**Hand-over note: two-axis tilt-and-rotate positioner**

I visited a builder of small three-axis laser, dispensing and inspection machines. They want to work on several sides of a part in one clamping. They need a tilting rotary table, as a right- and left-hand pair standing side by side. Volume is 100 pairs a year.

**Work**
- 15 kg level, 10 kg tilted, centre of mass up to 100 mm above the table. Work is up to 160 mm across.
- Tilt: 120° either way, 300°/s, 45 N m continuous, 90 peak.
- Table: endless, 225°/s, 35 N m continuous, 98 peak.
- Lost motion: 25 seconds of arc at most on each axis.

**Given faces**
- Table: 90 mm across, six M5 on a 75 circle, recess 47 x 8, and a 22 mm hole open right through.
- Flat bed: four M10 per unit, 220 x 94. The table centre is 188 mm ahead of the front pair. Units are 302 apart, the left pattern 4 mm further back.
- Level table faces: 200 mm above the bed on the right, 197 on the left.

**Room, each unit, level**
- 370 wide, 425 deep, 330 high; 35 kg.
- Front and sides of the table stay clear for loading.
- Either table tilts fully while the other stays level with its work.
- Beside the fixed body, more than 125 mm outboard of its centre: nothing above 240 mm on the left unit (a rail), nothing below 165 mm on the right (a tray).

**Surroundings**
- Inside the machine's guards, with fine chips and drips.
- No loose leads near the work.
- The machine's cabinet holds the 24 V supply and the 230 V drives, for 600 W of rated motor output per unit.
- Both axes hold when power drops, and need no homing afterwards. Bonding to EN 60204-1.

Our shop machines, grinds, cuts, folds and welds. Outside we have founders, forgers, moulders, extruders, gear cutters, platers and drive-component suppliers.

**Design reasoning**

**What the brief turns into**

The moving cradle will weigh about 12.5 kg (an estimate). With 15 kg of load, all taken at the table's centre 195 mm ahead of the tilt bearing, the overturning moment is 27.5 x 9.81 x 0.195 = 53 N m. Gravity about the tilt axis is small. The cradle alone, even if centred 100 mm off the axis, gives 12.5 x 9.81 x 0.1 = 12 N m. The asked 45 and 90 N m therefore size the tilt drive.

**Decisions**

1. **One arm, held from behind.** A cradle between two supports would be stiffer, but its second support would stand across the loading side. I hang the table on an arm from one tilt joint. The table's centre is 160 mm ahead of the front plate. A cable block on the arm comes within 104 mm of that centre, and work of 80 mm radius passes it.

2. **Tilt axis 221 mm above the bed.** This is 21 mm above the right table face, so a load centred 100 mm up has a lever of only 79 mm. It is also 27 mm above the arm's top, so a hollow spindle opens above the arm and can take the leads.

3. **Strain wave reducers on both axes.** At 40 mm radius, 25 seconds of arc is only 0.005 mm, which a worm pair would have to keep as it wears. A hollow size 25 unit has no backlash, and its crossed roller bearing carries the cradle. The tilt unit is the high-torque type: 51 N m rated, 127 peak, 242 in a stop.

4. **Tilt motor across the axis.** In line, even with its shaft inside the reducer, the motor would bring the depth to 229 + 55 + 119 = 403 mm before any cover, and it would block the leads. A ground Zerol bevel pair, 20:30, turns the drive through a right angle.
   - Ratio: 1.5 x 51 = 76.5.
   - Torque: 1.27 N m x 76.5 x 0.6 = 58 N m from a 400 W servo.
   - Speed: 50 rpm x 76.5 = 3,825 rpm.
   - Lost motion: 0.1 mm of play at 30 mm radius, divided by 51, is 13 seconds of arc. A shim behind the pinion sets it.

5. **One gear housing, two motor seats.** With its plugs down the motor is 73 mm high. Between 165 and 240 mm, less two sheets of 1.52, there is 72. One position therefore can't serve both units. The right motor lies level and the left slants down 15°. A cover shuts the spare seat.

6. **Table motor beside the table axis.** A motor on the axis would block the 22 mm hole. A 200 W servo hangs 92 mm behind it, and drives by an HTD 5M belt, 20:32, and a 50:1 reducer. That gives 80:1: 0.64 x 80 x 0.7 = 36 N m, and 37.5 rpm x 80 = 3,000 rpm. The drive limits the peak to the reducer's 98 N m. A stainless tube carries the hole down past the belt. At full tilt the lower cover's underside faces upward, and drips would reach the belt through its two 9 mm screw holes and the 1.5 mm gap under the turning tube. Rubber plugs shut the holes, and a V-ring on the tube runs on the cover's floor. The ring needs that floor flat for 19 mm ahead of the tube's axis. With the cover's front raked 16° there are 21; at 19° there would be 16.

7. **Leads that bend and never twist.** They rise through the arm, turn in the cable block and run through the spindle's 20 mm bore. Behind it they wind on a drum and hang in a loop to a fixed post. The moving bend is 49 mm, or 7.5 diameters of the thickest lead. A slip ring would add contacts for a motion of only 240°.

8. **Limits in three steps.** Work ends at 120°. A cam trips an inductive switch about 5° later, which cuts torque and drops the brake. At 135° a lug meets a polyurethane buffer. A coast from full speed brings about 13 J and 190 N m (estimates, to be tested). Twelve M4 join spindle and reducer: 12 x 4.4 kN x 0.12 x 38.5 mm = 244 N m.

**Making 100 pairs a year**

- Foot, tilt flange, reducer plate, motor plate: milled S235.
- Front plates, ribs, housing, seat cover, arm, cable block: milled 6061. Castings would still need nearly every working face machined.
- Spindle and faceplates: 42CrMo4, turned, with ground seal tracks.
- Limit cam: C45, milled and broached for the spindle's hexagon.
- Drum: turned acetal. Seal ring: turned 6061. Bore tube: stainless 304.
- Covers: 1.52 mm DC01, cut, bent or rolled, TIG welded, then powder coated with bare spots under the screws.
- Cut edges on the covers, and some on the arm, come off the machine sharp. The drawings must call for them to be deburred, before coating and anodising.
- Jack blocks: sawn from flat bar. Loop post, socket plate and lower cover rim: flat blanks.
- Bought: servos with brake and absolute encoder, reducers, bevel pair, belt and pulleys, seals, hole plugs, switch, buffers, connectors and fasteners.

**Assembly, from the joint outward**

1. Build foot, front plate and ribs, with receptacle and socket plate. Bolt the foot to its board.
2. Press the dowels into the loose spindle, so no press force passes the tilt bearing. Screw the tilt reducer to its plate and the bevel wheel to its input shaft, then the spindle to its hub.
3. Close the housing. Fit seal, motor with its pinion, seat cover and grease, then buffers, cam, switch and drum.
4. Enter the gearbox from behind and screw it from the front.
5. Build the cradle on the bench. Two jack screws tension the belt. The V-ring goes on the bore tube before the lower cover, and the plugs go in after the cover's screws.
6. Hang the cradle, pass its leads through the spindle, and close the block.
7. Clip and plug the leads. Set both axes on their zero pins; for the table's, the cradle is tilted 90°, clear of the board, and the lower cover comes off again.
8. Slide the hood on from behind over the motor, then add the motor cover.

Unbolted, a unit could tip forward, as its centre of mass lies near the foot's front edge. So it is built, stored and shipped on a plywood board 400 mm deep, bolted through the foot's four holes, which reaches 250 mm ahead of the foot. Tipping it forward then takes about 31 x 9.81 x 0.25 = 76 N m, and backward 31 x 9.81 x 0.15 = 46 N m. The unit hangs in its sling before the board comes off, and stays in it until the four bed bolts are tight. To take it off the bed, the same is done in reverse.

For service, the cradle unplugs at the socket plate, and its earth lead unscrews from the rib. The seal ring lifts out from above to free the table seal and faceplate screws. Before the faceplate lifts out with its tube, the lower cover and the V-ring must come off, as the ring can't pass the reducer's bore.

**Check against the brief**

| Target | Verdict |
|---|---|
| 15 kg level, 10 kg tilted | To be tested; at 90° tilt the 43 N m from cradle and 10 kg and the table drive's 98 N m peak can add up, so hold 141 N m against the tilt bearing's rating |
| Work 160 across | Met: 104 mm radius free |
| Tilt ±120°, 300°/s | Met: the buffers stand at 135°, and the servo turns 3,825 of at most 6,000 rpm |
| Tilt 45 / 90 N m | 45 met up to rated motor speed, with 58. At full speed 45 N m needs 0.98 N m from the motor, and 400 W gives 1.0: to be tested. 90 isn't shown: it needs 1.96 N m, and the drive's 4.3 A limit gives 1.27 x 4.3 / 2.8 = 1.95. Raise the limit, and check both against the servo's torque curve |
| Table endless, 225°/s, 35 / 98 N m | Endless and 225°/s met. Torque not shown: 36 N m is barely over 35, on an assumed efficiency of 0.7, with the servo in a closed cover. Get the real efficiency and the servo's rating in there before release |
| Lost motion 25" | To be tested: the tilt's bevel play is 13", but the reducer's own give comes on top; the table has a belt as well. Add up the makers' figures before release |
| Table and bed faces, heights | Met: 200 and 197 mm |
| 370 x 425 x 330 | Met: 335 x 384 x 300 at most |
| 35 kg | About 31 kg estimated; to be weighed |
| Front and sides clear | Met: the fixed parts begin 160 mm behind the table's centre |
| One tilts, the other level | Met: 302 - 211 - 80 leaves about 10 mm to the work |
| Rail and tray | Rail met: 234.5 under 240. Tray to be tested: the motor cover is clear, 171.5 over 165, but the machine's own plug enters the hood's side 72 mm up, and plug and cable have only 35 mm there: find an angled plug that fits, or move the receptacle |
| Chips and drips | To be tested: for full tilt, the lower cover's two 9 mm holes are plugged, and a V-ring 6 mm wide spans the 1.5 mm gap under the bore tube |
| No loose leads | Met: they run inside covers, arm, block and spindle |
| 230 V, 600 W | Met: 400 + 200 W |
| Hold without power | Tilt met by calculation: a usual 1.5 N m brake gives 1.5 x 76.5 = 115 N m, against about 12 + 8 = 20 from cradle and load; table brake to be confirmed |
| No homing | Tilt met: absolute encoder. Table to be tested: it turns endlessly, so its drive must keep the zero when the encoder's turn counter rolls over |
| Bonding | To be tested |
| Volume | 100 pairs planned; not costed |

**Weak spots still open**

- Both cradles swung toward each other would collide. The machine's control must prevent it; ask the builder whether it can.
- The lower cover's corner passes only 9.5 mm above the bed. The builder must say whether anything stands higher there.
- Pressing the table reducer's lower dowel sends about 3.6 kN through its bearing (an estimate). Check its static rating, or order the dowel fitted.
- A spigot and a round dowel together need close hole positions at the reducer plate, spindle, tilt flange, arm and faceplates. Some sets may not go together, so work out the tolerances first, or change to diamond pins.

design.py (build123d, millimetres) builds the pieces and their assembly, and ends with product, the parts list, where each made piece names the folder of its shop programs. Its other words: bodies: what moves as one, the first standing still; joins: how the copies of a body hold; joints: a tree, each at 0 in the pose drawn; couples: gears, screws, belts and cables; cables: drawn only; order: each copy with the way it comes from, and how far; show: about six seconds of the product at work; stands: false if it is held, hung or bolted down; mounted: what a wall, door or bench holds; carries: the load of its use; yearly: how many are made in a year; spec: the ratings, loads, sizes and flows of such a product; drives: what moves each axis; tools: tool points with their payload. Part 1 of 3:

FILE: design.py
"""Cantilevered two-axis tilt-and-rotate positioner: a right-hand and a left-hand unit.

Tilt: servo, bevel pair 20:30, hollow strain wave unit 51:1, whose crossed roller bearing carries the spindle.
Rotary: servo, toothed belt 20:32, hollow strain wave unit 50:1.
"""

from dataclasses import dataclass, replace
from math import acos, asin, atan, atan2, cos, degrees, pi, radians, sin, sqrt, tan

from build123d import *


UP, DOWN, BACK, FRONT, RIGHT, LEFT = (0, 0, 1), (0, 0, -1), (0, 1, 0), (0, -1, 0), (1, 0, 0), (-1, 0, 0)
ON_BASE = (Align.CENTER, Align.CENTER, Align.MIN)
HANGING = (Align.CENTER, Align.CENTER, Align.MAX)
SIDES = ("Right", "Left")

# ---------------------------------------------------------------- shop standards
LEAD_IN = 0.5
SLIP, PRESS = 0.04, 0.02  # on a shaft's diameter: off a spigot, onto a pressed seat
PITCH = {3: 0.5, 4: 0.7, 5: 0.8, 6: 1.0, 8: 1.25}
TAP_DRILL = {3: 2.5, 4: 3.3, 5: 4.2, 6: 5.0, 8: 6.8}
CLEARANCE = {3: 3.4, 4: 4.5, 5: 5.5, 6: 6.6, 8: 9.0}
COUNTERBORE = {4: 8, 5: 10, 6: 11, 8: 15}
CAP_HEAD = {3: (5.5, 2.5), 4: (7, 3), 5: (8.5, 4), 6: (10, 5), 8: (13, 6)}  # ISO 4762: head, key
BUTTON_HEAD = {3: (5.7, 1.65, 2), 4: (7.6, 2.2, 2.5), 5: (9.5, 2.75, 3)}  # ISO 7380: head, height, key
DRILL_POINT = 140
DOWEL_D, DOWEL_L = 6, 12
PIN_D, PIN_L, LONG_PIN_L = 4, 10, 16  # the reducers' dowels
HUB_PIN_SPARE = 0.5  # the hub dowel is tight in the spindle, and slides into the tilt reducer with this room beyond its end
LOCK_WASHER = {3: (3.2, 6, 0.4), 4: (4.3, 8, 0.5), 5: (5.3, 10, 0.6)}  # DIN 6798 A: bore, rim, thickness
CORD, CORD_DEPTH, CORD_GROOVE = 2, 1.6, 2.65
SHEET_T, SEAM, CORNER_GAP = 1.52, 0.5, 0.2
BEND_R, ROLL_R = 1.52, 12.5  # inside

# ---------------------------------------------------------------- skeleton
LEFT_UNIT_AT = (-302, 4, 0)
AXIS_Z = 221  # tilt axis above the floor
REACH = 160  # front plate to rotary axis
ARM_Z = 134  # underside of the arm
LEFT_TABLE_TURN = 9
TILT_RANGE, TRIP_ANGLE, STOP_ANGLE = 120, 129, 135  # either way: work, lobe over the middle of the switch, buffers

# ---------------------------------------------------------------- stand: origin under the middle of the foot's front edge
FOOT_W, FOOT_D, FOOT_T = 244, 150, 22
ANCHOR_X, ANCHOR_Y, ANCHOR_D = 110, (28, 122), 11  # for M10 bolts, ISO 273 medium
PLATE_W, PLATE_T = 200, 25
PLATE_TOP = {"Right": 300, "Left": 297}
PLATE_CORNER = {"Right": 8, "Left": 12}
EYE_X = {"Right": 56, "Left": 64}
PLATE_BORE, PILOT_D, PILOT_L, PILOT_PLAY, ZERO_PIN_Z = 90, 95, 4, 0.15, -78
RIB_X, RIB_T, RIB_H, RIB_POST_H, RIB_POST_W, RIB_FILLET, RIB_CORNER = 66, 16, 78, 128, 25, 10, 5
RIB_BACK, RIB_TAIL_H = 127, 20  # the leads' loop hangs over the tail
RIB_IN, RIB_OUT = RIB_X - RIB_T / 2, RIB_X + RIB_T / 2
PORT_Y, PORT_Z, PORT_D = 109, 72, 30  # the opening in the hood
SOCKET_HOLE, SOCKET_PITCH, SOCKET_FLANGE, SOCKET_FLANGE_T, SOCKET_L, SOCKET_BACK_L = 27.5, 26, 34, 3, 29, 12  # the receptacle

# ---------------------------------------------------------------- tilt gearbox: origin on the tilt axis, in the plate's front face
# hollow strain wave units, size 25: the sizes that the tilt and the rotary unit share
REDUCER_PILOT, REDUCER_D, REDUCER_TOP_PILOT, REDUCER_FIXED_PCD, REDUCER_OUTPUT_PCD, REDUCER_RATIO = 85, 110, 60, 77, 102, 50
INPUT_D, INPUT_BORE, INPUT_L, INPUT_PCD = 38, 29, 7, 33.5
# the tilt unit is held by its flexspline's flange, and its circular spline is the hub that turns
HUB_Y, HUB_RECESS_L, UNIT_Y, UNIT_FLANGE_T, UNIT_BACK, INPUT_Y = 16, 6, 32, 10, 47, 55
UNIT_PILOT_D, UNIT_PILOT_L, UNIT_BODY_D, UNIT_SPIGOT_D, UNIT_SPIGOT_L = 90, 5, 93, 80, 6
TILT_RATIO = REDUCER_RATIO + 1
REDUCER_PLATE_W, REDUCER_PLATE_R = 126, 5
NOSE_D, NOSE_Y, NOSE_PILOT_D, NOSE_PILOT_L = 89, -1.5, 36, 3
TAIL_D, TAIL_HEX, TAIL_END, SPINDLE_BORE = 27, 24, 125, 20
REAR_SEAL = (TAIL_D, 37, 7)  # DIN 3760: shaft, seat, width
HOUSING_LEFT, HOUSING_TOP, HOUSING_BOTTOM, HOUSING_BACK, HOUSING_CHAMFER, HOUSING_WALL = -67, 62, -68, 106, 10, 9
UNIT_ROOM_D, UNIT_ROOM_Y, TAIL_HOLE, PLUG_Y = REDUCER_D + 1, UNIT_BACK + 0.5, 30, 62
MOTOR_X, MOTOR_Y, SEAT_ANGLES = 60, 76, (0, 195)  # the right and the left unit's motor seat; the left motor slants down into its lower cover
SEAT_L, PASSAGE_D, PASSAGE_X, SEAT_COVER_T = 4.5, 45, 25, 4
# bevel pair; lengths along each gear's axis are from the common apex
BEVEL_MODULE, WHEEL_TEETH, PINION_TEETH, BEVEL_W, PRESSURE_ANGLE, BEVEL_BACKLASH = 2, 30, 20, 10, 20, 0.1
WHEEL_LENGTHS, WHEEL_HUB, WHEEL_BORE = (16.5, 23, 26), 50, 28  # web, back of the rim, end of the hub
PINION_LENGTHS, PINION_HUB, SHIM = (23, 32, 56), 24, (14, 20, 0.5)
CAM_Y, CAM_T, CAM_BASE_R, CAM_LOBE_R, CAM_LUG_R, CAM_LUG_W, CAM_FILLET, CAM_SCREW_L = 111, 12, 29, 33, 61, 16, 3, 8
CAM_MID, CAM_BACK = CAM_Y + CAM_T / 2, CAM_Y + CAM_T
BUFFER_LEVER, BUFFER_D, BUFFER_L, BUFFER_STUD_L, HORN_END, HORN_FACE = 50, 20, 20, 6, 127.5, 24
SWITCH_Z, SWITCH_D, SWITCH_L, SWITCH_NUT_T = -CAM_LOBE_R - 1, 8, 45, 4
STANDOFF_L = 42
MOTOR_KEY = (5, 5, 20, 3)  # DIN 6885 A: width, height, length, depth in the shaft

# 60 frame servo: pilot 50 h7, four holes on 70, shaft 14 h6
SERVO_W, SERVO_PILOT, SERVO_PCD, SERVO_FLANGE_T, SERVO_SHAFT_D, SERVO_SHAFT_L = 60, 50, 70, 7, 14, 30
SERVO_PILOT_L, SERVO_COLLAR_D, SERVO_COLLAR_L = 3, 17, 3.5
TILT_SERVO_L, TABLE_SERVO_L, BRAKE_L, ENCODER_L, ENCODER_D = 119, 101, 27, 18, 52
PLUG_L, PLUG_W, PLUG_H, ENCODER_PLUG_W, BOSS_H, PLUG_GRIP = 16, 14, 13, 11, 5, 0.06

# ---------------------------------------------------------------- fixed covers
HOOD_W, HOOD_BACK = 180, HOUSING_BACK + STANDOFF_L  # the back panel's inner face
HOOD_TOP = {"Right": 289.5, "Left": 287}
LEFT_HOOD_END = 155
COVER_END, COVER_H, COVER_BACK, COVER_LIP = 213, 103, 110, 11
COVER_FRONT = {"Right": 41, "Left": 26}
COVER_Z = {"Right": 171.5, "Left": 131.5}
COVER_SCREW_OUT, COVER_SCREW_IN = 6.5, 7  # from the cover's top or bottom, and from its front or back
SLOT_R = 3  # of the hood's slot for the motor

# ---------------------------------------------------------------- flange and block: origin as for the gearbox
FLANGE_FACE, FLANGE_ARC_Z, FLANGE_PCD, FLANGE_BORE, FLANGE_PILOT_L = -16, -21, 68, 31, NOSE_PILOT_L + 0.5
BLOCK_W, BLOCK_D, BLOCK_H, BLOCK_R = 60, 40, 44, 8
BLOCK_WAY_W, BLOCK_WAY_D, BLOCK_WAY_H, BLOCK_WAY_R = 32, 36, 39, 7

# ---------------------------------------------------------------- arm: origin on the rotary axis, in the arm's underside
ARM_W, ARM_T, ARM_NOSE, ARM_CORNER, ARM_EDGE = 135, 60, 69, 3, 1
ARM_BACK = REACH + FLANGE_FACE
ARM_DROP = ARM_Z - AXIS_Z
RECESS_D, RECESS_L, RING_D, RING_T, RING_BORE = 130, 1.5, 120, 8.5, 91
RING_PLAY, RING_SKIRT_L, RING_SKIRT_BORE, RING_SCREW_L, RING_GROOVE_W, RING_GROOVE_L, PRY_W, PRY_L, PRY_LIP = 0.08, 6, 113, 8, 4.4, 0.8, 1.5, 1, 1
TABLE_SEAL = (90, 110, 7)  # DIN 3760
POCKET_Y, POCKET_Z, POCKET_L, POCKET_R = (99, 131), (5, 55), 20, 3.5
REDUCER_Z, REDUCER_H = 12, 32
OUTPUT_Z = REDUCER_Z + REDUCER_H
TABLE_ROOM_D, TABLE_ROOM_Z, REDUCER_ROOM_D, REDUCER_ROOM_Z, PULLEY_ROOM_D = 116, 24, 90, 18, 62
BELT_WAY_W, BELT_WAY_H, BAY_W, BAY_Y, BAY_H, BAY_R = 56, 7, 84, (64, 131), 52, 10
GROMMET_Y, GROMMET_D, GROMMET_BORE = 120, 20, 13
FACEPLATE_D, FACEPLATE_PCD, FACEPLATE_EDGE = 90, 75, 1
FACEPLATE_H = {"Right": 22, "Left": 19}
DISH_D, DISH_L, BORE_D, BORE_CHAMFER = 47, 8, 22, 2
FACEPLATE_FOOT_D, FACEPLATE_FOOT_T, FACEPLATE_SPIGOT_L = 112, 7, 2
TUBE_D, TUBE_TOP = 25, 8
# HTD 5M belt drive
BELT_PITCH, BELT_W, BELT_T, BELT_Z, BELT_CENTRES = 5, 9, 1.7, -3, 92
TABLE_PULLEY_TEETH, MOTOR_PULLEY_TEETH, PITCH_LINE = 32, 20, 0.57
GROOVE_W, GROOVE_L, GROOVE_FLARE, GROOVE_TIP_R = 3.3, 2.2, 6, 0.45
PULLEY_W, PULLEY_BORE, PULLEY_Z = 12, 27, -4.5
MOUNT_W, MOUNT_TAIL_W, MOUNT_Y, MOUNT_T, MOUNT_WEB, MOUNT_R = 112, 62, (54, 96, 123), 11, 6, 5
MOUNT_SLOT = (-2, 4)  # the motor slides 2 out to tension the belt, and 4 in to take it off
JACK_X, JACK_Y, JACK_W, JACK_D, JACK_PITCH = 47, 44, 20, 10, 12
BELLY_W, BELLY_H, BELLY_Y, BELLY_RAKE, RIM_T = 125, 115, (-64, 130), 16, 3.42  # with more rake, the bore tube's V-ring would run onto the bend
RIM_OPENING = [(46, -56), (46, 10), (58, 10), (58, 126)]  # its right half
RIM_R, DRAIN_D, ACCESS_D = 4, 24, 9
ACCESS_PLUG = (12, 1)  # its head, which swings no lower than the cover's corner
TUBE_SEAL_W = 6  # the V-ring's width as fitted
TUBE_L = OUTPUT_Z + TUBE_TOP + BELLY_H - 3

# ---------------------------------------------------------------- leads
POWER_D, SIGNAL_D, WIRE_D, LEAD_BEND = 6.5, 5.5, 3, 3.3  # the bends in diameters
PLUG_OUTLET = (6.5, 9.5)  # above the seat: power, encoder
BUNDLE_D = POWER_D + SIGNAL_D
CLIP_REACH, CLIP_T, LUG_L, LUG_W = 13, 1, 10, 3.6
CLIP_H = BUNDLE_D / 2 + CLIP_T  # from its seat to the middle of the bundle
BUNDLE = {"power": (SIGNAL_D / 2, 0), "encoder": (-POWER_D / 2, 0), "earth": (-0.6, 3.8)}  # from the bundle's middle: along the drum's axis, and away from it
RISE_Y = {"power": -56, "encoder": -47, "earth": -53}  # where the cradle's leads rise past the motor plate
RISE_Z = (ARM_Z + 4, ARM_Z + BAY_H - 11)  # between these they cross the bay to the grommet
# The cradle's leads turn with the spindle, bend out at its tail, wind on a drum, and hang from it in a loop to a clip on a post.
DRUM_FRONT, DRUM_WEB, DRUM_LANE, DRUM_BACK, DRUM_FLANGE_R, DRUM_INSIDE_R, DRUM_WINDOW = 128.5, 130.5, (131, 144), 146, 56, 42, 32
EXIT_R, WIND_R, LOOP_DROP, TURN_OVER = 21, 49, 72, 27  # of the bundle's middle: the bend at the tail, on the drum, the loop's centre below the axis, the arch above it
LOOP_X, LOOP_Y = RIB_OUT - CLIP_H, DRUM_WEB + CLIP_H
POST_W, POST_T, POST_END, POST_R = 14, 3.42, 7, 3
# They end in two plugs, on a plate that stands on the rib.
SHELF_X, SHELF_Y, SHELF_Z, SHELF_R, BREAK_X = (60, 86.5), (60, 112), FOOT_T + RIB_H + STANDOFF_L, 3, 76
BREAK_Y = {"power": 77, "encoder": 98}
CONNECTOR = {"power": (16, 1.5, 12, 15, 40), "encoder": (12, 1, 8, 10, 30), "switch": (8, 1, 6.5, 10, 25)}  # the socket's thread, pitch and nose; the plug's diameter and length
SOCKET_THREAD_L, SOCKET_NOSE_L, SOCKET_TAIL_L, SOCKET_NUT_T = 6, 8, 12, 3
SIDESTEP_X = (MOTOR_X + 74, MOTOR_X + 40)  # the tilt encoder's lead passes the power plug
UNDER_X, UNDER_Y, SHOULDER_X = 32, 82, (74, 60)  # the tilt servo's leads are clipped under the housing, and come to it by these two corners
SOCKET_PLACES = {"tilt power": (-6, 5), "tilt encoder": (1, 8), "switch": (8, 5), "table power": (-3, -4), "table encoder": (5, -3), "earth": (-1, -10)}


# ================================================================ holes
@dataclass(frozen=True)
class Holes:
    """Like holes: their mouths, the way in, the drill, and the thread, counterbore or reamed size that follows it."""

    name: str
    at: list
    way: tuple
    d: float
    depth: float
    blind: bool = False
    then: str = ""
    size: float = 0
    size_depth: float = 0
    pitch: float = 0


def plain(name, at, way, d, depth):
    return Holes(name, at, way, d, depth)


def clear(name, at, way, m, depth, sink=0):
    return Holes(name, at, way, CLEARANCE[m], depth, False, *(("counterbore", COUNTERBORE[m], sink) if sink else ()))


def tapped(name, at, way, m, depth, through=False):
    return Holes(name, at, way, TAP_DRILL[m], depth + (0 if through else 3 * PITCH[m]), not through, "tap", m, depth, PITCH[m])


def doweled(name, at, way, tight=False, spare=0.5):
    """A tight dowel stops on the end of its reamed length; a sliding one has room to spare."""
    return Holes(name, at, way, DOWEL_D - 0.2, DOWEL_L / 2 + 1.5, True, "ream", DOWEL_D + (-PRESS if tight else PRESS), DOWEL_L / 2 + (0 if tight else spare))


def pinned(name, at, way, depth, tight=False, through=False):
    """For a reducer's dowel, or a zero pin."""
    return Holes(name, at, way, PIN_D - 0.2, depth + (0 if through else 1), not through, "ream", PIN_D + (-PRESS if tight else PRESS), depth)


def polar(r, angle):
    return r * cos(radians(angle)), r * sin(radians(angle))


def bolt_circle(d, count, start=0, centre=(0, 0)):
    return [(centre[0] + u, centre[1] + v) for u, v in (polar(d / 2, start + 360 * k / count) for k in range(count))]


def both(points):
    return [(s * u, v) for u, v in points for s in (1, -1)]


def on_x(x, points):
    return [(x, u, v) for u, v in points]


def on_y(y, points):
    return [(u, y, v) for u, v in points]


def on_z(z, points):
    return [(u, v, z) for u, v in points]


def raised(points, by):
    return [(u, v + by) for u, v in points]


# Patterns that two pieces share
PLATE_FEET = both([(30, PLATE_T / 2), (80, PLATE_T / 2)])
PLATE_PINS = both([(55, PLATE_T / 2)])
RIB_FEET_Y, RIB_SCREW_Z, RIB_HOOD_Z, RIB_EARTH, SHELF_BOLTS_Y = (50, 110), (118, 138), FOOT_T + RIB_TAIL_H / 2, (55, 70), (66, 106)
GEARBOX_BOLTS = both([polar(115 / 2, a) for a in (27, 60, -27, -60)])
HOUSING_BOLTS, STANDOFFS = both([(39, 53), (39, -53)]), both([(54, 55)])
UNIT_BOLTS, UNIT_PIN = bolt_circle(REDUCER_OUTPUT_PCD, 12, 15), bolt_circle(REDUCER_OUTPUT_PCD, 1, -90)
HUB_BOLTS, HUB_PIN = bolt_circle(REDUCER_FIXED_PCD, 12, 15), bolt_circle(REDUCER_FIXED_PCD, 1, 60)
MOTOR_BOLTS = bolt_circle(SERVO_PCD, 4, 45, (MOTOR_Y, 0))
DRUM_BOLTS = both([(EXIT_R, CLIP_REACH), (EXIT_R, -CLIP_REACH)])
NOSE_BOLTS, NOSE_PINS = bolt_circle(FLANGE_PCD, 6, -30), bolt_circle(FLANGE_PCD, 2)
FLANGE_BOLTS = NOSE_BOLTS[:5]  # the arm covers the sixth place
ARM_BOLTS, ARM_PINS = both([(57, 14), (57, 46)]), both([(38, 30)])
BLOCK_BOLTS = both([(23.5, 2.5)])
SOCKET_BOLTS = bolt_circle(SOCKET_PITCH * sqrt(2), 4, 45, (PORT_Y, PORT_Z))
POST_BOLTS, POST_CLIP = SOCKET_BOLTS[::3], (LOOP_Y - CLIP_REACH, AXIS_Z)
REDUCER_BOLTS, OUTPUT_BOLTS, INPUT_BOLTS = bolt_circle(REDUCER_FIXED_PCD, 6, 30), bolt_circle(REDUCER_OUTPUT_PCD, 8), bolt_circle(INPUT_PCD, 4, 45)
REDUCER_PIN, OUTPUT_PIN = bolt_circle(REDUCER_FIXED_PCD, 1), bolt_circle(REDUCER_OUTPUT_PCD, 1, 22.5)
MOUNT_BOLTS = both([(48, 64), (48, 86)])
JACK_BOLTS = both([(JACK_PITCH / 2, 0)])
TABLE_MOTOR_BOLTS = bolt_circle(SERVO_PCD, 4, 45, (0, BELT_CENTRES))
BELLY_FRONT_BOLTS, BELLY_REAR_BOLTS = both([(53, -5)]), both([(25, 137.5)])
ARM_EARTH = (-41, 76)  # inboard of the slots, so that its lug passes their washers as the motor plate slides
HOOD_BOLTS = both([(RIB_X, RIB_HOOD_Z)]) + raised(STANDOFFS, AXIS_Z)

FOOT_ANCHORS = plain("anchor holes", on_z(FOOT_T, both([(ANCHOR_X, y) for y in ANCHOR_Y])), DOWN, ANCHOR_D, FOOT_T)
FOOT_SCREWS = clear("plate and rib screws", on_z(0, PLATE_FEET + both([(RIB_X, y) for y in RIB_FEET_Y])), UP, 8, FOOT_T, 9)
FOOT_DOWELS = doweled("plate dowels", on_z(FOOT_T, PLATE_PINS), DOWN, tight=True)

PLATE_SCREWS = clear("gearbox screws", on_y(0, GEARBOX_BOLTS), BACK, 5, PLATE_T, 6.5)
PLATE_RIB_THREADS = tapped("rib threads", on_y(PLATE_T, both([(RIB_X, z - AXIS_Z) for z in RIB_SCREW_Z])), FRONT, 8, 17)
PLATE_FOOT_THREADS = tapped("foot threads", on_z(FOOT_T - AXIS_Z, PLATE_FEET), UP, 8, 19)
PLATE_DOWELS = doweled("foot dowels", on_z(FOOT_T - AXIS_Z, PLATE_PINS), UP, spare=1.4)
PLATE_PIN = pinned("gearbox dowel", on_y(PLATE_T, UNIT_PIN), FRONT, PIN_L / 2)
# A 6 mm pin, pushed in from behind, enters the flange when the cradle is level
PLATE_ZERO_HOLE = Holes("zero pin", [(0, PLATE_T, ZERO_PIN_Z)], FRONT, DOWEL_D - 0.2, PLATE_T, False, "ream", DOWEL_D + PRESS, PLATE_T)
PLATE_EYES = {s: tapped("eye bolt threads", on_z(PLATE_TOP[s] - AXIS_Z, both([(EYE_X[s], PLATE_T / 2)])), DOWN, 6, 14) for s in SIDES}

RIB_FOOT_THREADS = tapped("foot threads", on_z(FOOT_T, [(0, y) for y in RIB_FEET_Y]), UP, 8, 19)
RIB_SCREWS = clear("plate screws", on_y(PLATE_T + RIB_POST_W, [(0, z) for z in RIB_SCREW_Z]), FRONT, 8, RIB_POST_W)
RIB_HOOD_THREAD = tapped("hood thread", [(0, HOOD_BACK, RIB_HOOD_Z)], FRONT, 5, 10)
RIB_SOCKET_THREADS = tapped("receptacle and earth threads", on_x(RIB_T / 2, [*SOCKET_BOLTS, RIB_EARTH]), LEFT, 3, RIB_T, through=True)
RIB_SHELF_THREADS = tapped("standoff threads", on_z(FOOT_T + RIB_H, [(0, y) for y in SHELF_BOLTS_Y]), DOWN, 5, 9.5)
POST_CLIP_THREAD = tapped("clip thread", on_x(POST_T, [POST_CLIP]), LEFT, 3, POST_T, through=True)

REDUCER_PLATE_T = UNIT_Y - PLATE_T
REDUCER_PLATE_THREADS = [tapped(name, on_y(UNIT_Y, bolts), FRONT, m, REDUCER_PLATE_T, through=True)
                         for name, bolts, m in (("reducer threads", UNIT_BOLTS, 4), ("front plate threads", GEARBOX_BOLTS, 5), ("housing threads", HOUSING_BOLTS, 6))]
REDUCER_PLATE_PIN = pinned("dowel", on_y(UNIT_Y, UNIT_PIN), FRONT, REDUCER_PLATE_T, tight=True, through=True)

HOUSING_SCREWS = clear("housing screws", on_y(HOUSING_BACK, HOUSING_BOLTS), FRONT, 6, HOUSING_BACK - UNIT_Y, 50.5)
HOUSING_BACK_THREADS = tapped("standoff threads", on_y(HOUSING_BACK, STANDOFFS), FRONT, 5, 10)
HOUSING_MOTOR_THREADS = tapped("motor threads", on_x(MOTOR_X, MOTOR_BOLTS), LEFT, 5, 10.5)
HOUSING_PLUGS = [Holes(name, [(0, PLUG_Y, z)], way, 9, abs(z) - UNIT_SPIGOT_D / 2 + 1, False, "tap", 10, 10, 1) for name, z, way in (("fill", HOUSING_TOP, DOWN), ("drain", HOUSING_BOTTOM, UP))]
HOUSING_CLIP_THREADS = tapped("clip threads", on_z(HOUSING_BOTTOM, both([(UNDER_X, UNDER_Y + CLIP_REACH)])), UP, 3, 8)
# The lug lies along LUG_WAY when it meets the right-hand buffer, and pushes along PUSH_WAY.
LUG_WAY, PUSH_WAY = (Vector(polar(1, a - STOP_ANGLE)) for a in (90, 0))
BUFFER_SEAT = LUG_WAY * BUFFER_LEVER + PUSH_WAY * (CAM_LUG_W / 2 + BUFFER_L)
HORN_TOP, HORN_SIDE = (BUFFER_SEAT + LUG_WAY * along for along in (-HORN_FACE / 2, HORN_FACE / 2))
HORN_BUFFER_THREADS = [tapped("buffer thread", [(s * BUFFER_SEAT.X, CAM_MID, BUFFER_SEAT.Y)], (s * PUSH_WAY.X, 0, PUSH_WAY.Y), 6, BUFFER_STUD_L + 1.5) for s in (1, -1)]
HORN_SWITCH_THREAD = Holes("switch thread", [(0, CAM_MID, HOUSING_BOTTOM)], UP, SWITCH_D - 1, HORN_TOP.Y - HOUSING_BOTTOM, False, "tap", SWITCH_D, HORN_TOP.Y - HOUSING_BOTTOM, 1)
SEAT_COVER_SCREWS = clear("housing screws", on_x(MOTOR_X + SEAT_COVER_T, MOTOR_BOLTS), LEFT, 5, SEAT_COVER_T)

NOSE_T = HUB_Y - NOSE_Y
SPINDLE_NOSE_THREADS = tapped("flange threads", on_y(NOSE_Y, NOSE_BOLTS), BACK, 6, NOSE_T, through=True)
SPINDLE_DOWELS = doweled("flange dowels", on_y(NOSE_Y, NOSE_PINS), BACK, tight=True)
SPINDLE_SCREWS = clear("hub screws", on_y(NOSE_Y, HUB_BOLTS), BACK, 4, NOSE_T, 5)
SPINDLE_PIN = pinned("hub dowel", on_y(HUB_Y, HUB_PIN), FRONT, PIN_L / 2, tight=True)
CAM_SHAFT_SCREW = tapped("set screw", [(CAM_BASE_R, CAM_MID, 0)], LEFT, 5, CAM_BASE_R - TAIL_HEX / 2 + 1, through=True)
CAM_DRUM_THREADS = tapped("drum threads", on_y(CAM_BACK, DRUM_BOLTS), FRONT, 3, CAM_T, through=True)
DRUM_SCREWS = clear("cam screws", on_y(DRUM_WEB, DRUM_BOLTS), FRONT, 3, DRUM_WEB - CAM_BACK)

FLANGE_T = NOSE_Y - FLANGE_FACE
FLANGE_SCREWS = clear("spindle screws", on_y(FLANGE_FACE, FLANGE_BOLTS), BACK, 6, FLANGE_T, 6.5)
FLANGE_ARM_SCREWS = clear("arm screws", on_y(NOSE_Y, raised(ARM_BOLTS, ARM_DROP)), FRONT, 6, FLANGE_T, 6.5)
FLANGE_BLOCK_THREADS = tapped("block threads", on_y(FLANGE_FACE, BLOCK_BOLTS), BACK, 5, FLANGE_T, through=True)
FLANGE_NOSE_DOWELS = doweled("spindle dowels and zero pin", on_y(NOSE_Y, [*NOSE_PINS, (0, ZERO_PIN_Z)]), FRONT)
FLANGE_ARM_DOWELS = doweled("arm dowels", on_y(FLANGE_FACE, raised(ARM_PINS, ARM_DROP)), BACK, tight=True)
BLOCK_SCREWS = clear("flange screws", on_y(FLANGE_FACE - BLOCK_D, BLOCK_BOLTS), BACK, 5, BLOCK_D, 8)

ARM_FLANGE_THREADS = tapped("flange threads", on_y(ARM_BACK, ARM_BOLTS), FRONT, 6, ARM_BACK - POCKET_Y[1], through=True)
ARM_DOWELS = doweled("flange dowels", on_y(ARM_BACK, ARM_PINS), FRONT, spare=1.4)
ARM_REDUCER_SCREWS = clear("reducer screws", on_z(0, REDUCER_BOLTS), UP, 4, REDUCER_Z, BELT_WAY_H)
ARM_MOUNT_THREADS = tapped("motor plate threads", on_z(0, MOUNT_BOLTS), UP, 5, 14.5)
ARM_BELLY_THREADS = tapped("cover threads", on_z(0, BELLY_FRONT_BOLTS + BELLY_REAR_BOLTS), UP, 4, 10)
ARM_JACK_THREADS = tapped("jack block threads", on_z(0, both([(JACK_X + x, JACK_Y) for x, _ in JACK_BOLTS])), UP, 4, 10.5)
ARM_PIN = pinned("reducer dowel", on_z(0, REDUCER_PIN), UP, REDUCER_Z, through=True)
# A 4 mm pin, pushed in from below, enters the reducer's output flange when the table is at zero
ARM_ZERO_HOLE = pinned("zero pin", on_z(0, OUTPUT_PIN), UP, TABLE_ROOM_Z, through=True)
RING_SCREW_Z = ARM_T - RING_T - RING_GROOVE_W / 2
ARM_RING_THREAD = tapped("seal ring's set screw", [(-ARM_W / 2, 0, RING_SCREW_Z)], RIGHT, 4, (ARM_W - RING_D) / 2 + 0.1, through=True)
JACK_SCREWS = clear("arm screws", on_z(-MOUNT_T, JACK_BOLTS), UP, 4, MOUNT_T)
JACK_THREAD = tapped("jack thread", [(0, -JACK_D / 2, -MOUNT_T / 2)], BACK, 4, JACK_D, through=True)
FACEPLATE_THREADS = {s: tapped("fixture threads", on_z(FACEPLATE_H[s], bolt_circle(FACEPLATE_PCD, 6)), DOWN, 5, 10) for s in SIDES}
FACEPLATE_SCREWS = clear("reducer screws", on_z(FACEPLATE_FOOT_T, OUTPUT_BOLTS), DOWN, 4, FACEPLATE_FOOT_T, 4)
FACEPLATE_PIN = pinned("reducer dowel", on_z(FACEPLATE_FOOT_T, OUTPUT_PIN), DOWN, FACEPLATE_FOOT_T, through=True)
PULLEY_SCREWS = clear("input shaft screws", on_z(0, INPUT_BOLTS), UP, 3, PULLEY_W)
MOUNT_MOTOR_THREADS = tapped("motor threads", on_z(-MOUNT_T, TABLE_MOTOR_BOLTS), UP, 5, MOUNT_WEB, through=True)
MOUNT_EARTH_THREAD = tapped("earth thread", on_z(-MOUNT_T, [ARM_EARTH]), UP, 3, MOUNT_T, through=True)


# ================================================================ features
def facing(at, way):
    """A plane at a mouth, with Z out of the material."""
    return Plane(at, z_dir=-Vector(way))


def bore(at, way, d, depth):
    """Flat-bottomed holes from the mouths inward."""
    with Locations(*[facing(Vector(p) + Vector(way) * depth / 2, way) for p in at]):
        Hole(d / 2, depth / 2)


def drill(*patterns):
    for h in patterns:
        bore(h.at, h.way, h.d, h.depth)
        if h.then:
            bore(h.at, h.way, h.size, h.size_depth)
        if h.blind:
            with Locations(*[Plane(Vector(p) + Vector(h.way) * h.depth, z_dir=h.way) for p in h.at]):
                Cone(h.d / 2, 0, h.d / 2 / tan(radians(DRILL_POINT / 2)), align=ON_BASE, mode=Mode.SUBTRACT)


def lead_in(part, centre, d, size=LEAD_IN):
    """Chamfers the round edge of that centre and diameter."""
    rounds = part.edges().filter_by(GeomType.CIRCLE)
    chamfer([e for e in rounds if abs(2 * e.radius - d) < 0.005 and (e.arc_center - Vector(centre)).length < 0.005], size)


def chamfered(corners):
    """A polygon's points; a third number at a corner chamfers it."""
    points = []
    for before, (u, v, *size), after in zip(corners[-1:] + corners, corners, corners[1:] + corners[:1]):
        here = Vector(u, v)
        points += [tuple(here + (Vector(p[:2]) - here).normalized() * size[0])[:2] for p in (before, after)] if size else [(u, v)]
    return points


def outline(corners):
    """A sketch of a polygon; a third number at a corner rounds it."""
    with BuildSketch() as sketch:
        with BuildLine():
            Polyline([c[:2] for c in corners], close=True)
        make_face()
        for u, v, *r in corners:
            if r:
                fillet(sketch.vertices().sort_by_distance((u, v, 0))[0], r[0])
    return sketch.sketch


def slab(sketch, axis, start, end, mode=Mode.ADD):
    """Extrudes a sketch along an axis; it is drawn in the other two, in the order x, y, z."""
    plane, way = {"x": (Plane.YZ.offset(start), RIGHT), "y": (Plane.XZ.offset(-start), BACK), "z": (Plane.XY.offset(start), UP)}[axis]
    extrude(plane * sketch, end - start, dir=way, mode=mode)


def turn(section, axis=Axis.Z, mode=Mode.ADD):
    """Revolves a half section of (radius, place along the axis)."""
    revolve((Plane.XY if axis == Axis.Y else Plane.XZ) * outline(chamfered(section)), axis, mode=mode)


def rectangle(u, v, *r):
    return [(u[0], v[0], *r), (u[1], v[0], *r), (u[1], v[1], *r), (u[0], v[1], *r)]


def centred(width):
    return -width / 2, width / 2


def strip(line, radius):
    """The section of bent sheet along its middle line."""
    with BuildSketch() as sketch:
        with BuildLine():
            FilletPolyline(line, radius=radius + SHEET_T / 2)
        trace(line_width=SHEET_T)
    return sketch.sketch


def ring_groove(bore_d, middle, play=SLIP):
    """An O-ring groove in a spigot, as points of its section."""
    r, floor = (bore_d - play) / 2, bore_d / 2 - CORD_DEPTH
    return [(r, middle - CORD_GROOVE / 2), (floor, middle - CORD_GROOVE / 2), (floor, middle + CORD_GROOVE / 2), (r, middle + CORD_GROOVE / 2)]


def hexagon(flats):
    """Two of its flats face along X."""
    with BuildSketch() as sketch:
        RegularPolygon(flats / 2, 6, major_radius=False, rotation=30)
    return sketch.sketch


def bevel_gear(teeth, mate, lengths, hub, bore_d, first_gap):
    """Spherical involute teeth round Z, with their apex at the origin. The slight lengthwise curve of Zerol teeth is left off"""
    cone, reach, (web, rim, end) = atan(teeth / mate), BEVEL_MODULE * sqrt(teeth**2 + mate**2) / 2, lengths
    base = asin(sin(cone) * cos(radians(PRESSURE_ANGLE)))
    root, tip, over = (cone + atan(k * BEVEL_MODULE / reach) for k in (-1.25, 1, 1.1))

    def rolled(angle):
        arc = acos(min(cos(angle) / cos(base), 1))
        return arc / sin(base) - atan2(tan(arc), sin(base))

    def gap(z):
        flank = [max(root, base) + (over - max(root, base)) * (k / 5) ** 1.5 for k in range(6)]
        half = [(pi + BEVEL_BACKLASH / BEVEL_MODULE) / 2 / teeth + rolled(a) - rolled(cone) for a in flank]
        with BuildSketch(Plane.XY.offset(z)) as sketch:
            with BuildLine():
                one, other = ([polar(z * tan(a), s * degrees(h)) for a, h in zip(flank, half)] for s in (1, -1))
                Spline(one)
                Spline(other)
                Line(one[-1], other[-1])
                Polyline(one[0], *[polar(z * tan(root), s * degrees(half[0])) for s in (1, -1)] * (root < base), other[0])
            make_face()
        return sketch.sketch

    def on_cone(distance, z):
        """A point of the cone that is square to the pitch cone at that distance."""
        return (distance - z * cos(cone)) / sin(cone), z

    toe, heel = (on_cone(d, d * cos(tip) / cos(tip - cone)) for d in (reach - BEVEL_W, reach))
    with BuildPart(mode=Mode.PRIVATE) as cutter:
        loft([gap(toe[1] - 1), gap(rim + 1)], ruled=True)
    turn([(bore_d / 2, web, C), on_cone(reach - BEVEL_W, web), toe, heel, on_cone(reach, rim), (hub / 2, rim), (hub / 2, end, C), (bore_d / 2, end, C)])
    with PolarLocations(0, teeth, first_gap):
        add(cutter.part, mode=Mode.SUBTRACT)


def pulley_tip_d(teeth):
    return teeth * BELT_PITCH / pi - 2 * PITCH_LINE


def pulley_outline(teeth):
    """HTD 5M grooves: a round root, flared flanks and rounded tips."""
    tip, r = pulley_tip_d(teeth) / 2, GROOVE_W / 2
    (across, back), rise = polar(r, GROOVE_FLARE), GROOVE_L
    mouth = across + (rise + back) * tan(radians(GROOVE_FLARE))
    with BuildSketch() as groove:
        with BuildLine():
            ThreePointArc((-back, across), (-r, 0), (-back, -across))
            Polyline((-back, across), (rise, mouth), (rise, -mouth), (-back, -across))
        make_face()
    with BuildSketch() as sketch:
        Circle(tip)
        with PolarLocations(tip - GROOVE_L + r, teeth):
            add(groove.sketch, mode=Mode.SUBTRACT)
        fillet(sketch.vertices().filter_by(lambda v: Vector(v).length > tip - 0.01), GROOVE_TIP_R)
    return sketch.sketch


def keyway_top(d, key):
    """From the axis to the floor of a hub's keyway."""
    return d / 2 + key[1] - key[3] + 0.3


def hub_keyway(d, key, length):
    Box(keyway_top(d, key), key[0], length, align=(Align.MIN, Align.CENTER, Align.MIN), mode=Mode.SUBTRACT)


def key_seat(centre, along, out, d, key):
    """The floor of a shaft's keyway: X along the shaft, Z outward."""
    return Plane(Vector(centre) + Vector(out) * (d / 2 - key[3]), x_dir=along, z_dir=out)


def key_outline(key):
    with BuildSketch() as sketch:
        SlotOverall(key[2], key[0])
    return sketch.sketch


def hex_socket(z, key, depth):
    slab(hexagon(key), "z", z - depth, z, Mode.SUBTRACT)


C = LEAD_IN

# ================================================================ stand
FOOT_OUTLINE = chamfered(rectangle(centred(FOOT_W), (0, FOOT_D), 1))


def make_foot():
    with BuildPart() as part:
        slab(outline(FOOT_OUTLINE), "z", 0, FOOT_T)
        chamfer(part.faces().sort_by(Axis.Z)[-1].edges(), LEAD_IN)
        drill(FOOT_ANCHORS, FOOT_SCREWS, FOOT_DOWELS)
    return part.part


PILOT_Y = PLATE_T - PILOT_L - 0.5


def plate_outline(side):
    corners = rectangle(centred(PLATE_W), (FOOT_T - AXIS_Z, PLATE_TOP[side] - AXIS_Z))
    return corners[:2] + [(*c, PLATE_CORNER[side]) for c in corners[2:]]


def front_plate(side):
    with BuildPart() as part:
        slab(outline(plate_outline(side)), "y", 0, PLATE_T)
        chamfer(part.faces().filter_by(Plane.XZ).edges(), LEAD_IN)
        bore([(0, 0, 0)], BACK, PLATE_BORE, PLATE_T)
        bore([(0, PLATE_T, 0)], FRONT, PILOT_D, PLATE_T - PILOT_Y)
        lead_in(part, (0, PLATE_T, 0), PILOT_D)
        lead_in(part, (0, PILOT_Y, 0), PLATE_BORE)
        drill(PLATE_SCREWS, PLATE_RIB_THREADS, PLATE_FOOT_THREADS, PLATE_DOWELS, PLATE_PIN, PLATE_ZERO_HOLE, PLATE_EYES[side])
    return part.part


def make_right_front_plate():
    return front_plate("Right")


def make_left_front_plate():
    return front_plate("Left")


RIB_OUTLINE = [(PLATE_T, FOOT_T), (HOOD_BACK, FOOT_T), (HOOD_BACK, FOOT_T + RIB_TAIL_H, RIB_CORNER / 2), (RIB_BACK, FOOT_T + RIB_TAIL_H, RIB_FILLET), (RIB_BACK, FOOT_T + RIB_H, RIB_CORNER),
               (PLATE_T + RIB_POST_W, FOOT_T + RIB_H, RIB_FILLET), (PLATE_T + RIB_POST_W, FOOT_T + RIB_POST_H, RIB_CORNER / 2), (PLATE_T, FOOT_T + RIB_POST_H)]


def make_rib():
    """Braces the plate on the foot, and carries the hood. One rib takes the receptacle, the other the loop post and the socket plate."""
    with BuildPart() as part:
        slab(outline(RIB_OUTLINE), "x", *centred(RIB_T))
        bore([(RIB_T / 2, PORT_Y, PORT_Z)], LEFT, SOCKET_HOLE, RIB_T)
        for x in centred(RIB_T):
            lead_in(part, (x, PORT_Y, PORT_Z), SOCKET_HOLE)
        drill(RIB_FOOT_THREADS, RIB_SCREWS, RIB_HOOD_THREAD, RIB_SOCKET_THREADS, RIB_SHELF_THREADS)
    return part.part


POST_OUTLINE = rectangle([POST_BOLTS[0][0] + y for y in centred(POST_W)], (POST_BOLTS[1][1] - POST_END, AXIS_Z + POST_END), POST_R)


def make_loop_post():
    """Holds the standing end of the leads' loop"""
    with BuildPart() as part:
        slab(outline(POST_OUTLINE), "x", 0, POST_T)
        bore(on_x(0, POST_BOLTS), RIGHT, CLEARANCE[3], POST_T)
        drill(POST_CLIP_THREAD)
    return part.part


SHELF_OUTLINE = rectangle(SHELF_X, SHELF_Y, SHELF_R)
SHELF_HOLES = [*[(RIB_X, y, CLEARANCE[5]) for y in SHELF_BOLTS_Y], *[(BREAK_X, y, CONNECTOR[name][0] + 0.3) for name, y in BREAK_Y.items()]]


def make_socket_plate():
    """Carries the two sockets at which the cradle is unplugged; the right unit has it turned over"""
    with BuildPart() as part:
        slab(outline(SHELF_OUTLINE), "z", 0, SHEET_T)
        for x, y, d in SHELF_HOLES:
            bore([(x, y, 0)], UP, d, SHEET_T)
    return part.part


# ================================================================ tilt gearbox
REDUCER_PLATE_OUTLINE = rectangle(centred(REDUCER_PLATE_W), (HOUSING_BOTTOM, HOUSING_TOP), REDUCER_PLATE_R)


def make_reducer_plate():
    """Centres the tilt reducer in the front plate, and has the threads for reducer, plate and housing."""
    with BuildPart() as part:
        slab(outline(REDUCER_PLATE_OUTLINE), "y", PLATE_T, UNIT_Y)
        with BuildSketch(Plane.XZ.offset(-PLATE_T)):
            Circle((PILOT_D - PILOT_PLAY) / 2)
        extrude(amount=PILOT_L)
        bore([(0, UNIT_Y, 0)], FRONT, UNIT_PILOT_D, REDUCER_PLATE_T + PILOT_L)
        lead_in(part, (0, PLATE_T - PILOT_L, 0), PILOT_D - PILOT_PLAY)
        lead_in(part, (0, UNIT_Y, 0), UNIT_PILOT_D)
        drill(*REDUCER_PLATE_THREADS, REDUCER_PLATE_PIN)
    return part.part


SEATS = [Rot(0, -angle, 0) for angle in SEAT_ANGLES]  # each takes +X to its motor's axis
SLANT_X, SLANT_Z = polar(1, SEAT_ANGLES[1])
HOUSING_OUTLINE = chamfered([((MOTOR_X - SLANT_Z * HOUSING_BOTTOM) / SLANT_X, HOUSING_BOTTOM), (MOTOR_X, HOUSING_BOTTOM, HOUSING_CHAMFER), (MOTOR_X, HOUSING_TOP), (HOUSING_LEFT, HOUSING_TOP),
                             (HOUSING_LEFT, (MOTOR_X - SLANT_X * HOUSING_LEFT) / SLANT_Z)])
HORN_HALF = [(HORN_SIDE.X, HOUSING_BOTTOM), (HORN_SIDE.X, HORN_SIDE.Y), (HORN_TOP.X, HORN_TOP.Y)]
HORN_OUTLINE = HORN_HALF + [(-x, z) for x, z in HORN_HALF[::-1]]
GEAR_ROOM_END = HOUSING_BACK - HOUSING_WALL


def make_gear_housing():
    """Shuts the bevel pair in, in 80 ml of semi-fluid grease, which reaches the wheel's teeth. It stands upright in both units, with the fill plug above and the drain below.

    The horn on its back carries the buffers and the limit switch.
    """
    with BuildPart() as part:
        slab(outline(HOUSING_OUTLINE), "y", UNIT_Y, HOUSING_BACK)
        slab(outline(HORN_OUTLINE), "y", HOUSING_BACK, HORN_END)
        for d, floor in ((UNIT_ROOM_D, UNIT_ROOM_Y), (UNIT_SPIGOT_D, GEAR_ROOM_END), (TAIL_HOLE, HOUSING_BACK)):
            bore([(0, UNIT_Y, 0)], BACK, d, floor - UNIT_Y)
        bore([(0, HOUSING_BACK, 0)], FRONT, REAR_SEAL[1], REAR_SEAL[2])
        lead_in(part, (0, UNIT_ROOM_Y, 0), UNIT_SPIGOT_D)
        lead_in(part, (0, HOUSING_BACK, 0), REAR_SEAL[1])
        for seat in SEATS:
            mouth, way = (tuple((seat * Pos(p)).position) for p in ((MOTOR_X, MOTOR_Y, 0), LEFT))
            bore([mouth], way, SERVO_PILOT, SEAT_L)
            bore([mouth], way, PASSAGE_D, MOTOR_X - PASSAGE_X)
            lead_in(part, mouth, SERVO_PILOT)
            drill(replace(HOUSING_MOTOR_THREADS, at=[(seat * Pos(p)).position for p in HOUSING_MOTOR_THREADS.at], way=way))
        drill(HOUSING_SCREWS, HOUSING_BACK_THREADS, *HOUSING_PLUGS, HOUSING_CLIP_THREADS, *HORN_BUFFER_THREADS, HORN_SWITCH_THREAD)
    return part.part


SEAT_COVER_OUTLINE = rectangle([MOTOR_Y + y for y in centred(SERVO_W)], centred(SERVO_W), 4)


def make_seat_cover():
    """Shuts the motor seat that the unit doesn't use; the mesh is checked through it."""
    with BuildPart() as part:
        slab(outline(SEAT_COVER_OUTLINE), "x", MOTOR_X, MOTOR_X + SEAT_COVER_T)
        with BuildSketch(Plane((MOTOR_X, MOTOR_Y, 0), z_dir=LEFT)):
            Circle((SERVO_PILOT - SLIP) / 2)
        extrude(amount=SERVO_PILOT_L)
        lead_in(part, (MOTOR_X - SERVO_PILOT_L, MOTOR_Y, 0), SERVO_PILOT - SLIP)
        drill(SEAT_COVER_SCREWS)
    return part.part


SPINDLE_FRONT, SPIGOT_END, SPINDLE_RING_Y = NOSE_Y - NOSE_PILOT_L, HUB_Y + HUB_RECESS_L - 0.5, HUB_Y + 2.7
SPINDLE_SECTION = [(SPINDLE_BORE / 2, SPINDLE_FRONT, 2), ((NOSE_PILOT_D - SLIP) / 2, SPINDLE_FRONT, C), ((NOSE_PILOT_D - SLIP) / 2, NOSE_Y), (NOSE_D / 2, NOSE_Y, C), (NOSE_D / 2, HUB_Y, C),
                   ((REDUCER_TOP_PILOT - SLIP) / 2, HUB_Y), *ring_groove(REDUCER_TOP_PILOT, SPINDLE_RING_Y), ((REDUCER_TOP_PILOT - SLIP) / 2, SPIGOT_END, C), (TAIL_D / 2, SPIGOT_END),
                   (TAIL_D / 2, TAIL_END, 1), (SPINDLE_BORE / 2, TAIL_END, 1)]


def make_tilt_spindle():
    """Its nose is screwed to the reducer's hub. Its tail takes the leads through the gearbox, and the cam on a hexagon, over which the rear seal goes on a thimble."""
    with BuildPart() as part:
        turn(SPINDLE_SECTION, Axis.Y)
        with BuildSketch(mode=Mode.PRIVATE) as flats:
            Circle(TAIL_D)
            add(hexagon(TAIL_HEX - SLIP), mode=Mode.SUBTRACT)
        slab(flats.sketch, "y", CAM_Y, TAIL_END, Mode.SUBTRACT)
        drill(SPINDLE_NOSE_THREADS, SPINDLE_DOWELS, SPINDLE_SCREWS, SPINDLE_PIN)
    return part.part


def cam_outline():
    """The lobe comes over the switch just beyond either end of the range; the lug, upright at level, meets the buffers further on."""
    with BuildSketch() as sketch:
        Circle(CAM_LOBE_R)
        far, trips = 2 * CAM_LUG_R, [TRIP_ANGLE - 90, -TRIP_ANGLE - 90]
        Polygon((0, 0), polar(far, trips[1]), (-far, -far), (far, -far), polar(far, trips[0]), align=None, mode=Mode.SUBTRACT)
        Circle(CAM_BASE_R)
        Rectangle(CAM_LUG_W, CAM_LUG_R, align=(Align.CENTER, Align.MIN))
        lug = both([(CAM_LUG_W / 2, v) for v in (CAM_LUG_R, sqrt(CAM_LOBE_R**2 - CAM_LUG_W**2 / 4))])
        fillet([sketch.vertices().sort_by_distance((*p, 0))[0] for p in lug + [polar(CAM_BASE_R, a) for a in trips]], CAM_FILLET)
    return sketch.sketch


def make_limit_cam():
    with BuildPart() as part:
        slab(cam_outline(), "y", CAM_Y, CAM_BACK)
        slab(hexagon(TAIL_HEX), "y", CAM_Y, CAM_BACK, Mode.SUBTRACT)
        drill(CAM_SHAFT_SCREW, CAM_DRUM_THREADS)
    return part.part


DRUM_BORE, DRUM_RIM_R = TAIL_D + 0.1, WIND_R - POWER_D / 2
DRUM_SECTION = [(DRUM_BORE / 2, CAM_BACK, C), (CAM_BASE_R, CAM_BACK, C), (CAM_BASE_R, DRUM_FRONT), (DRUM_FLANGE_R, DRUM_FRONT, C), (DRUM_FLANGE_R, DRUM_LANE[0]), (DRUM_RIM_R, DRUM_LANE[0]),
                (DRUM_RIM_R, DRUM_LANE[1]), (DRUM_FLANGE_R, DRUM_LANE[1]), (DRUM_FLANGE_R, DRUM_BACK, C), (DRUM_INSIDE_R, DRUM_BACK, C), (DRUM_INSIDE_R, DRUM_WEB), (DRUM_BORE / 2, DRUM_WEB, 2.5)]


def make_cable_drum():
    """The leads are clipped to its web, pass out by the window in its rim, and wind on and off its lane, so that they bend and never twist."""
    with BuildPart() as part:
        turn(DRUM_SECTION, Axis.Y)
        slab(outline(rectangle((-2 * DRUM_FLANGE_R, -DRUM_WINDOW), centred(2 * DRUM_FLANGE_R))), "y", DRUM_WEB, DRUM_BACK, Mode.SUBTRACT)
        drill(DRUM_SCREWS)
    return part.part

# ================================================================ cradle
def flange_outline():
    with BuildSketch() as sketch:
        with Locations((0, FLANGE_ARC_Z)):
            Circle(ARM_W / 2)
            Rectangle(ARM_W, FLANGE_ARC_Z - ARM_DROP, align=(Align.CENTER, Align.MAX))
        split(bisect_by=Plane.ZX.offset(ARM_DROP))
    return sketch.sketch


def make_tilt_flange():
    with BuildPart() as part:
        slab(flange_outline(), "y", FLANGE_FACE, NOSE_Y)
        chamfer(part.faces().filter_by(Plane.XZ).edges(), LEAD_IN)
        bore([(0, NOSE_Y, 0)], FRONT, FLANGE_BORE, FLANGE_T)
        bore([(0, NOSE_Y, 0)], FRONT, NOSE_PILOT_D, FLANGE_PILOT_L)
        lead_in(part, (0, NOSE_Y, 0), NOSE_PILOT_D)
        lead_in(part, (0, FLANGE_FACE, 0), FLANGE_BORE)
        drill(FLANGE_SCREWS, FLANGE_ARM_SCREWS, FLANGE_BLOCK_THREADS, FLANGE_NOSE_DOWELS, FLANGE_ARM_DOWELS)
    return part.part


ARM_OUTLINE = chamfered([(-ARM_W / 2, -ARM_NOSE, ARM_CORNER), (ARM_W / 2, -ARM_NOSE, ARM_CORNER), (ARM_W / 2, ARM_BACK), (-ARM_W / 2, ARM_BACK)])
ARM_STEPS = [(RECESS_D, ARM_T - RECESS_L), (RING_D, ARM_T - RING_T - RING_SKIRT_L), (TABLE_ROOM_D, TABLE_ROOM_Z), (REDUCER_ROOM_D, REDUCER_ROOM_Z), (REDUCER_PILOT, REDUCER_Z), (PULLEY_ROOM_D, 0)]  # diameter, floor
BAY_OUTLINE = rectangle(centred(BAY_W), BAY_Y, BAY_R)
BELT_WAY_OUTLINE = rectangle(centred(BELT_WAY_W), (0, BELT_CENTRES))
POCKET_OUTLINE = rectangle(POCKET_Y, POCKET_Z, POCKET_R)


def make_arm():
    with BuildPart() as part:
        slab(outline(ARM_OUTLINE), "z", 0, ARM_T)
        chamfer(part.faces().sort_by(Axis.Z)[-1].edges(), ARM_EDGE)
        for d, floor in ARM_STEPS:
            bore([(0, 0, ARM_T)], DOWN, d, ARM_T - floor)
        bore([(0, GROMMET_Y, ARM_T)], DOWN, GROMMET_D, ARM_T - BAY_H)
        lead_in(part, (0, 0, ARM_T), RECESS_D)
        lead_in(part, (0, 0, ARM_T - RECESS_L), RING_D)
        lead_in(part, (0, 0, REDUCER_ROOM_Z), REDUCER_PILOT)
        lead_in(part, (0, GROMMET_Y, ARM_T), GROMMET_D)
        slab(outline(BAY_OUTLINE), "z", 0, BAY_H, Mode.SUBTRACT)
        slab(outline(BELT_WAY_OUTLINE), "z", 0, BELT_WAY_H, Mode.SUBTRACT)
        for x in (-ARM_W / 2, ARM_W / 2 - POCKET_L):
            slab(outline(POCKET_OUTLINE), "x", x, x + POCKET_L, Mode.SUBTRACT)
        drill(ARM_FLANGE_THREADS, ARM_DOWELS, ARM_REDUCER_SCREWS, ARM_MOUNT_THREADS, ARM_BELLY_THREADS, ARM_JACK_THREADS, ARM_PIN, ARM_ZERO_HOLE, ARM_RING_THREAD)
    return part.part


BLOCK_Z = ARM_DROP + ARM_T
BLOCK_OUTLINE = [(-BLOCK_W / 2, BLOCK_Z), (BLOCK_W / 2, BLOCK_Z), (BLOCK_W / 2, BLOCK_Z + BLOCK_H, BLOCK_R), (-BLOCK_W / 2, BLOCK_Z + BLOCK_H, BLOCK_R)]
BLOCK_WAY_OUTLINE = rectangle(centred(BLOCK_WAY_W), (BLOCK_Z - 2 * BLOCK_WAY_R, BLOCK_Z + BLOCK_WAY_H), BLOCK_WAY_R)


def make_cable_block():
    """The elbow in which the leads turn from the arm into the spindle."""
    with BuildPart() as part:
        slab(outline(BLOCK_OUTLINE), "y", FLANGE_FACE - BLOCK_D, FLANGE_FACE)
        chamfer(part.faces().sort_by(Axis.Y)[0].edges(), LEAD_IN)
        slab(outline(BLOCK_WAY_OUTLINE), "y", FLANGE_FACE - BLOCK_WAY_D, FLANGE_FACE, Mode.SUBTRACT)
        drill(BLOCK_SCREWS)
    return part.part


RING_FIT_D, RING_CORD_Z = RING_D - RING_PLAY, 3
RING_GROOVES = {"set screw groove": (-RING_GROOVE_W, 0, RING_FIT_D - 2 * RING_GROOVE_L), "O-ring groove": (RING_CORD_Z - CORD_GROOVE / 2, RING_CORD_Z + CORD_GROOVE / 2, RING_D - 2 * CORD_DEPTH),
                "pry groove": (RING_T - PRY_LIP - PRY_W, RING_T - PRY_LIP, RING_FIT_D - 2 * PRY_L)}  # from, to, floor
SEAL_RING_SECTION = [(TABLE_SEAL[1] / 2, 0, C), (RING_SKIRT_BORE / 2, 0), (RING_SKIRT_BORE / 2, -RING_SKIRT_L, C), (RING_FIT_D / 2, -RING_SKIRT_L, C),
                     *[(d / 2, z) for low, high, floor in RING_GROOVES.values() for d, z in ((RING_FIT_D, low), (floor, low), (floor, high), (RING_FIT_D, high))],
                     (RING_FIT_D / 2, RING_T, C), (RING_BORE / 2, RING_T, C), (RING_BORE / 2, TABLE_SEAL[2]), (TABLE_SEAL[1] / 2, TABLE_SEAL[2])]


def make_seal_ring():
    """Slips into the arm on an O-ring. With its set screw backed off, two blades in the top groove lift it out, and the seal and the faceplate's screws lie free."""
    with BuildPart() as part:
        turn(SEAL_RING_SECTION)
    return part.part


def faceplate_section(side):
    top, spigot = FACEPLATE_H[side], (REDUCER_TOP_PILOT - SLIP) / 2
    return [(TUBE_D / 2, -FACEPLATE_SPIGOT_L, C), (spigot, -FACEPLATE_SPIGOT_L, C), (spigot, 0), (FACEPLATE_FOOT_D / 2, 0, C), (FACEPLATE_FOOT_D / 2, FACEPLATE_FOOT_T, C),
            (FACEPLATE_D / 2, FACEPLATE_FOOT_T), (FACEPLATE_D / 2, top, FACEPLATE_EDGE), (DISH_D / 2, top, C), (DISH_D / 2, top - DISH_L), (BORE_D / 2, top - DISH_L, BORE_CHAMFER),
            (BORE_D / 2, TUBE_TOP), (TUBE_D / 2, TUBE_TOP)]


def faceplate(side):
    with BuildPart() as part:
        turn(faceplate_section(side))
        drill(FACEPLATE_THREADS[side], FACEPLATE_SCREWS, FACEPLATE_PIN)
    return part.part


def make_right_faceplate():
    return faceplate("Right")


def make_left_faceplate():
    return faceplate("Left")


TUBE_FIT_D, TUBE_FIT_L, TUBE_STOCK_D = TUBE_D + 0.05, TUBE_TOP + FACEPLATE_SPIGOT_L, 26
TUBE_SECTION = [(BORE_D / 2, -TUBE_L), (TUBE_STOCK_D / 2, -TUBE_L, C), (TUBE_STOCK_D / 2, -TUBE_FIT_L - 1), (TUBE_FIT_D / 2, -TUBE_FIT_L - 1), (TUBE_FIT_D / 2, 0, C), (BORE_D / 2, 0)]


def make_bore_tube():
    """Carries the faceplate's bore down through the reducer and past the belt."""
    with BuildPart() as part:
        turn(TUBE_SECTION)
    return part.part


def mirrored_outline(half, r):
    return [(u, v, r) for u, v in half] + [(-u, v, r) for u, v in half[::-1]]


MOUNT_OUTLINE = mirrored_outline([(MOUNT_W / 2, MOUNT_Y[0]), (MOUNT_W / 2, MOUNT_Y[1]), (MOUNT_TAIL_W / 2, MOUNT_Y[1]), (MOUNT_TAIL_W / 2, MOUNT_Y[2])], MOUNT_R)
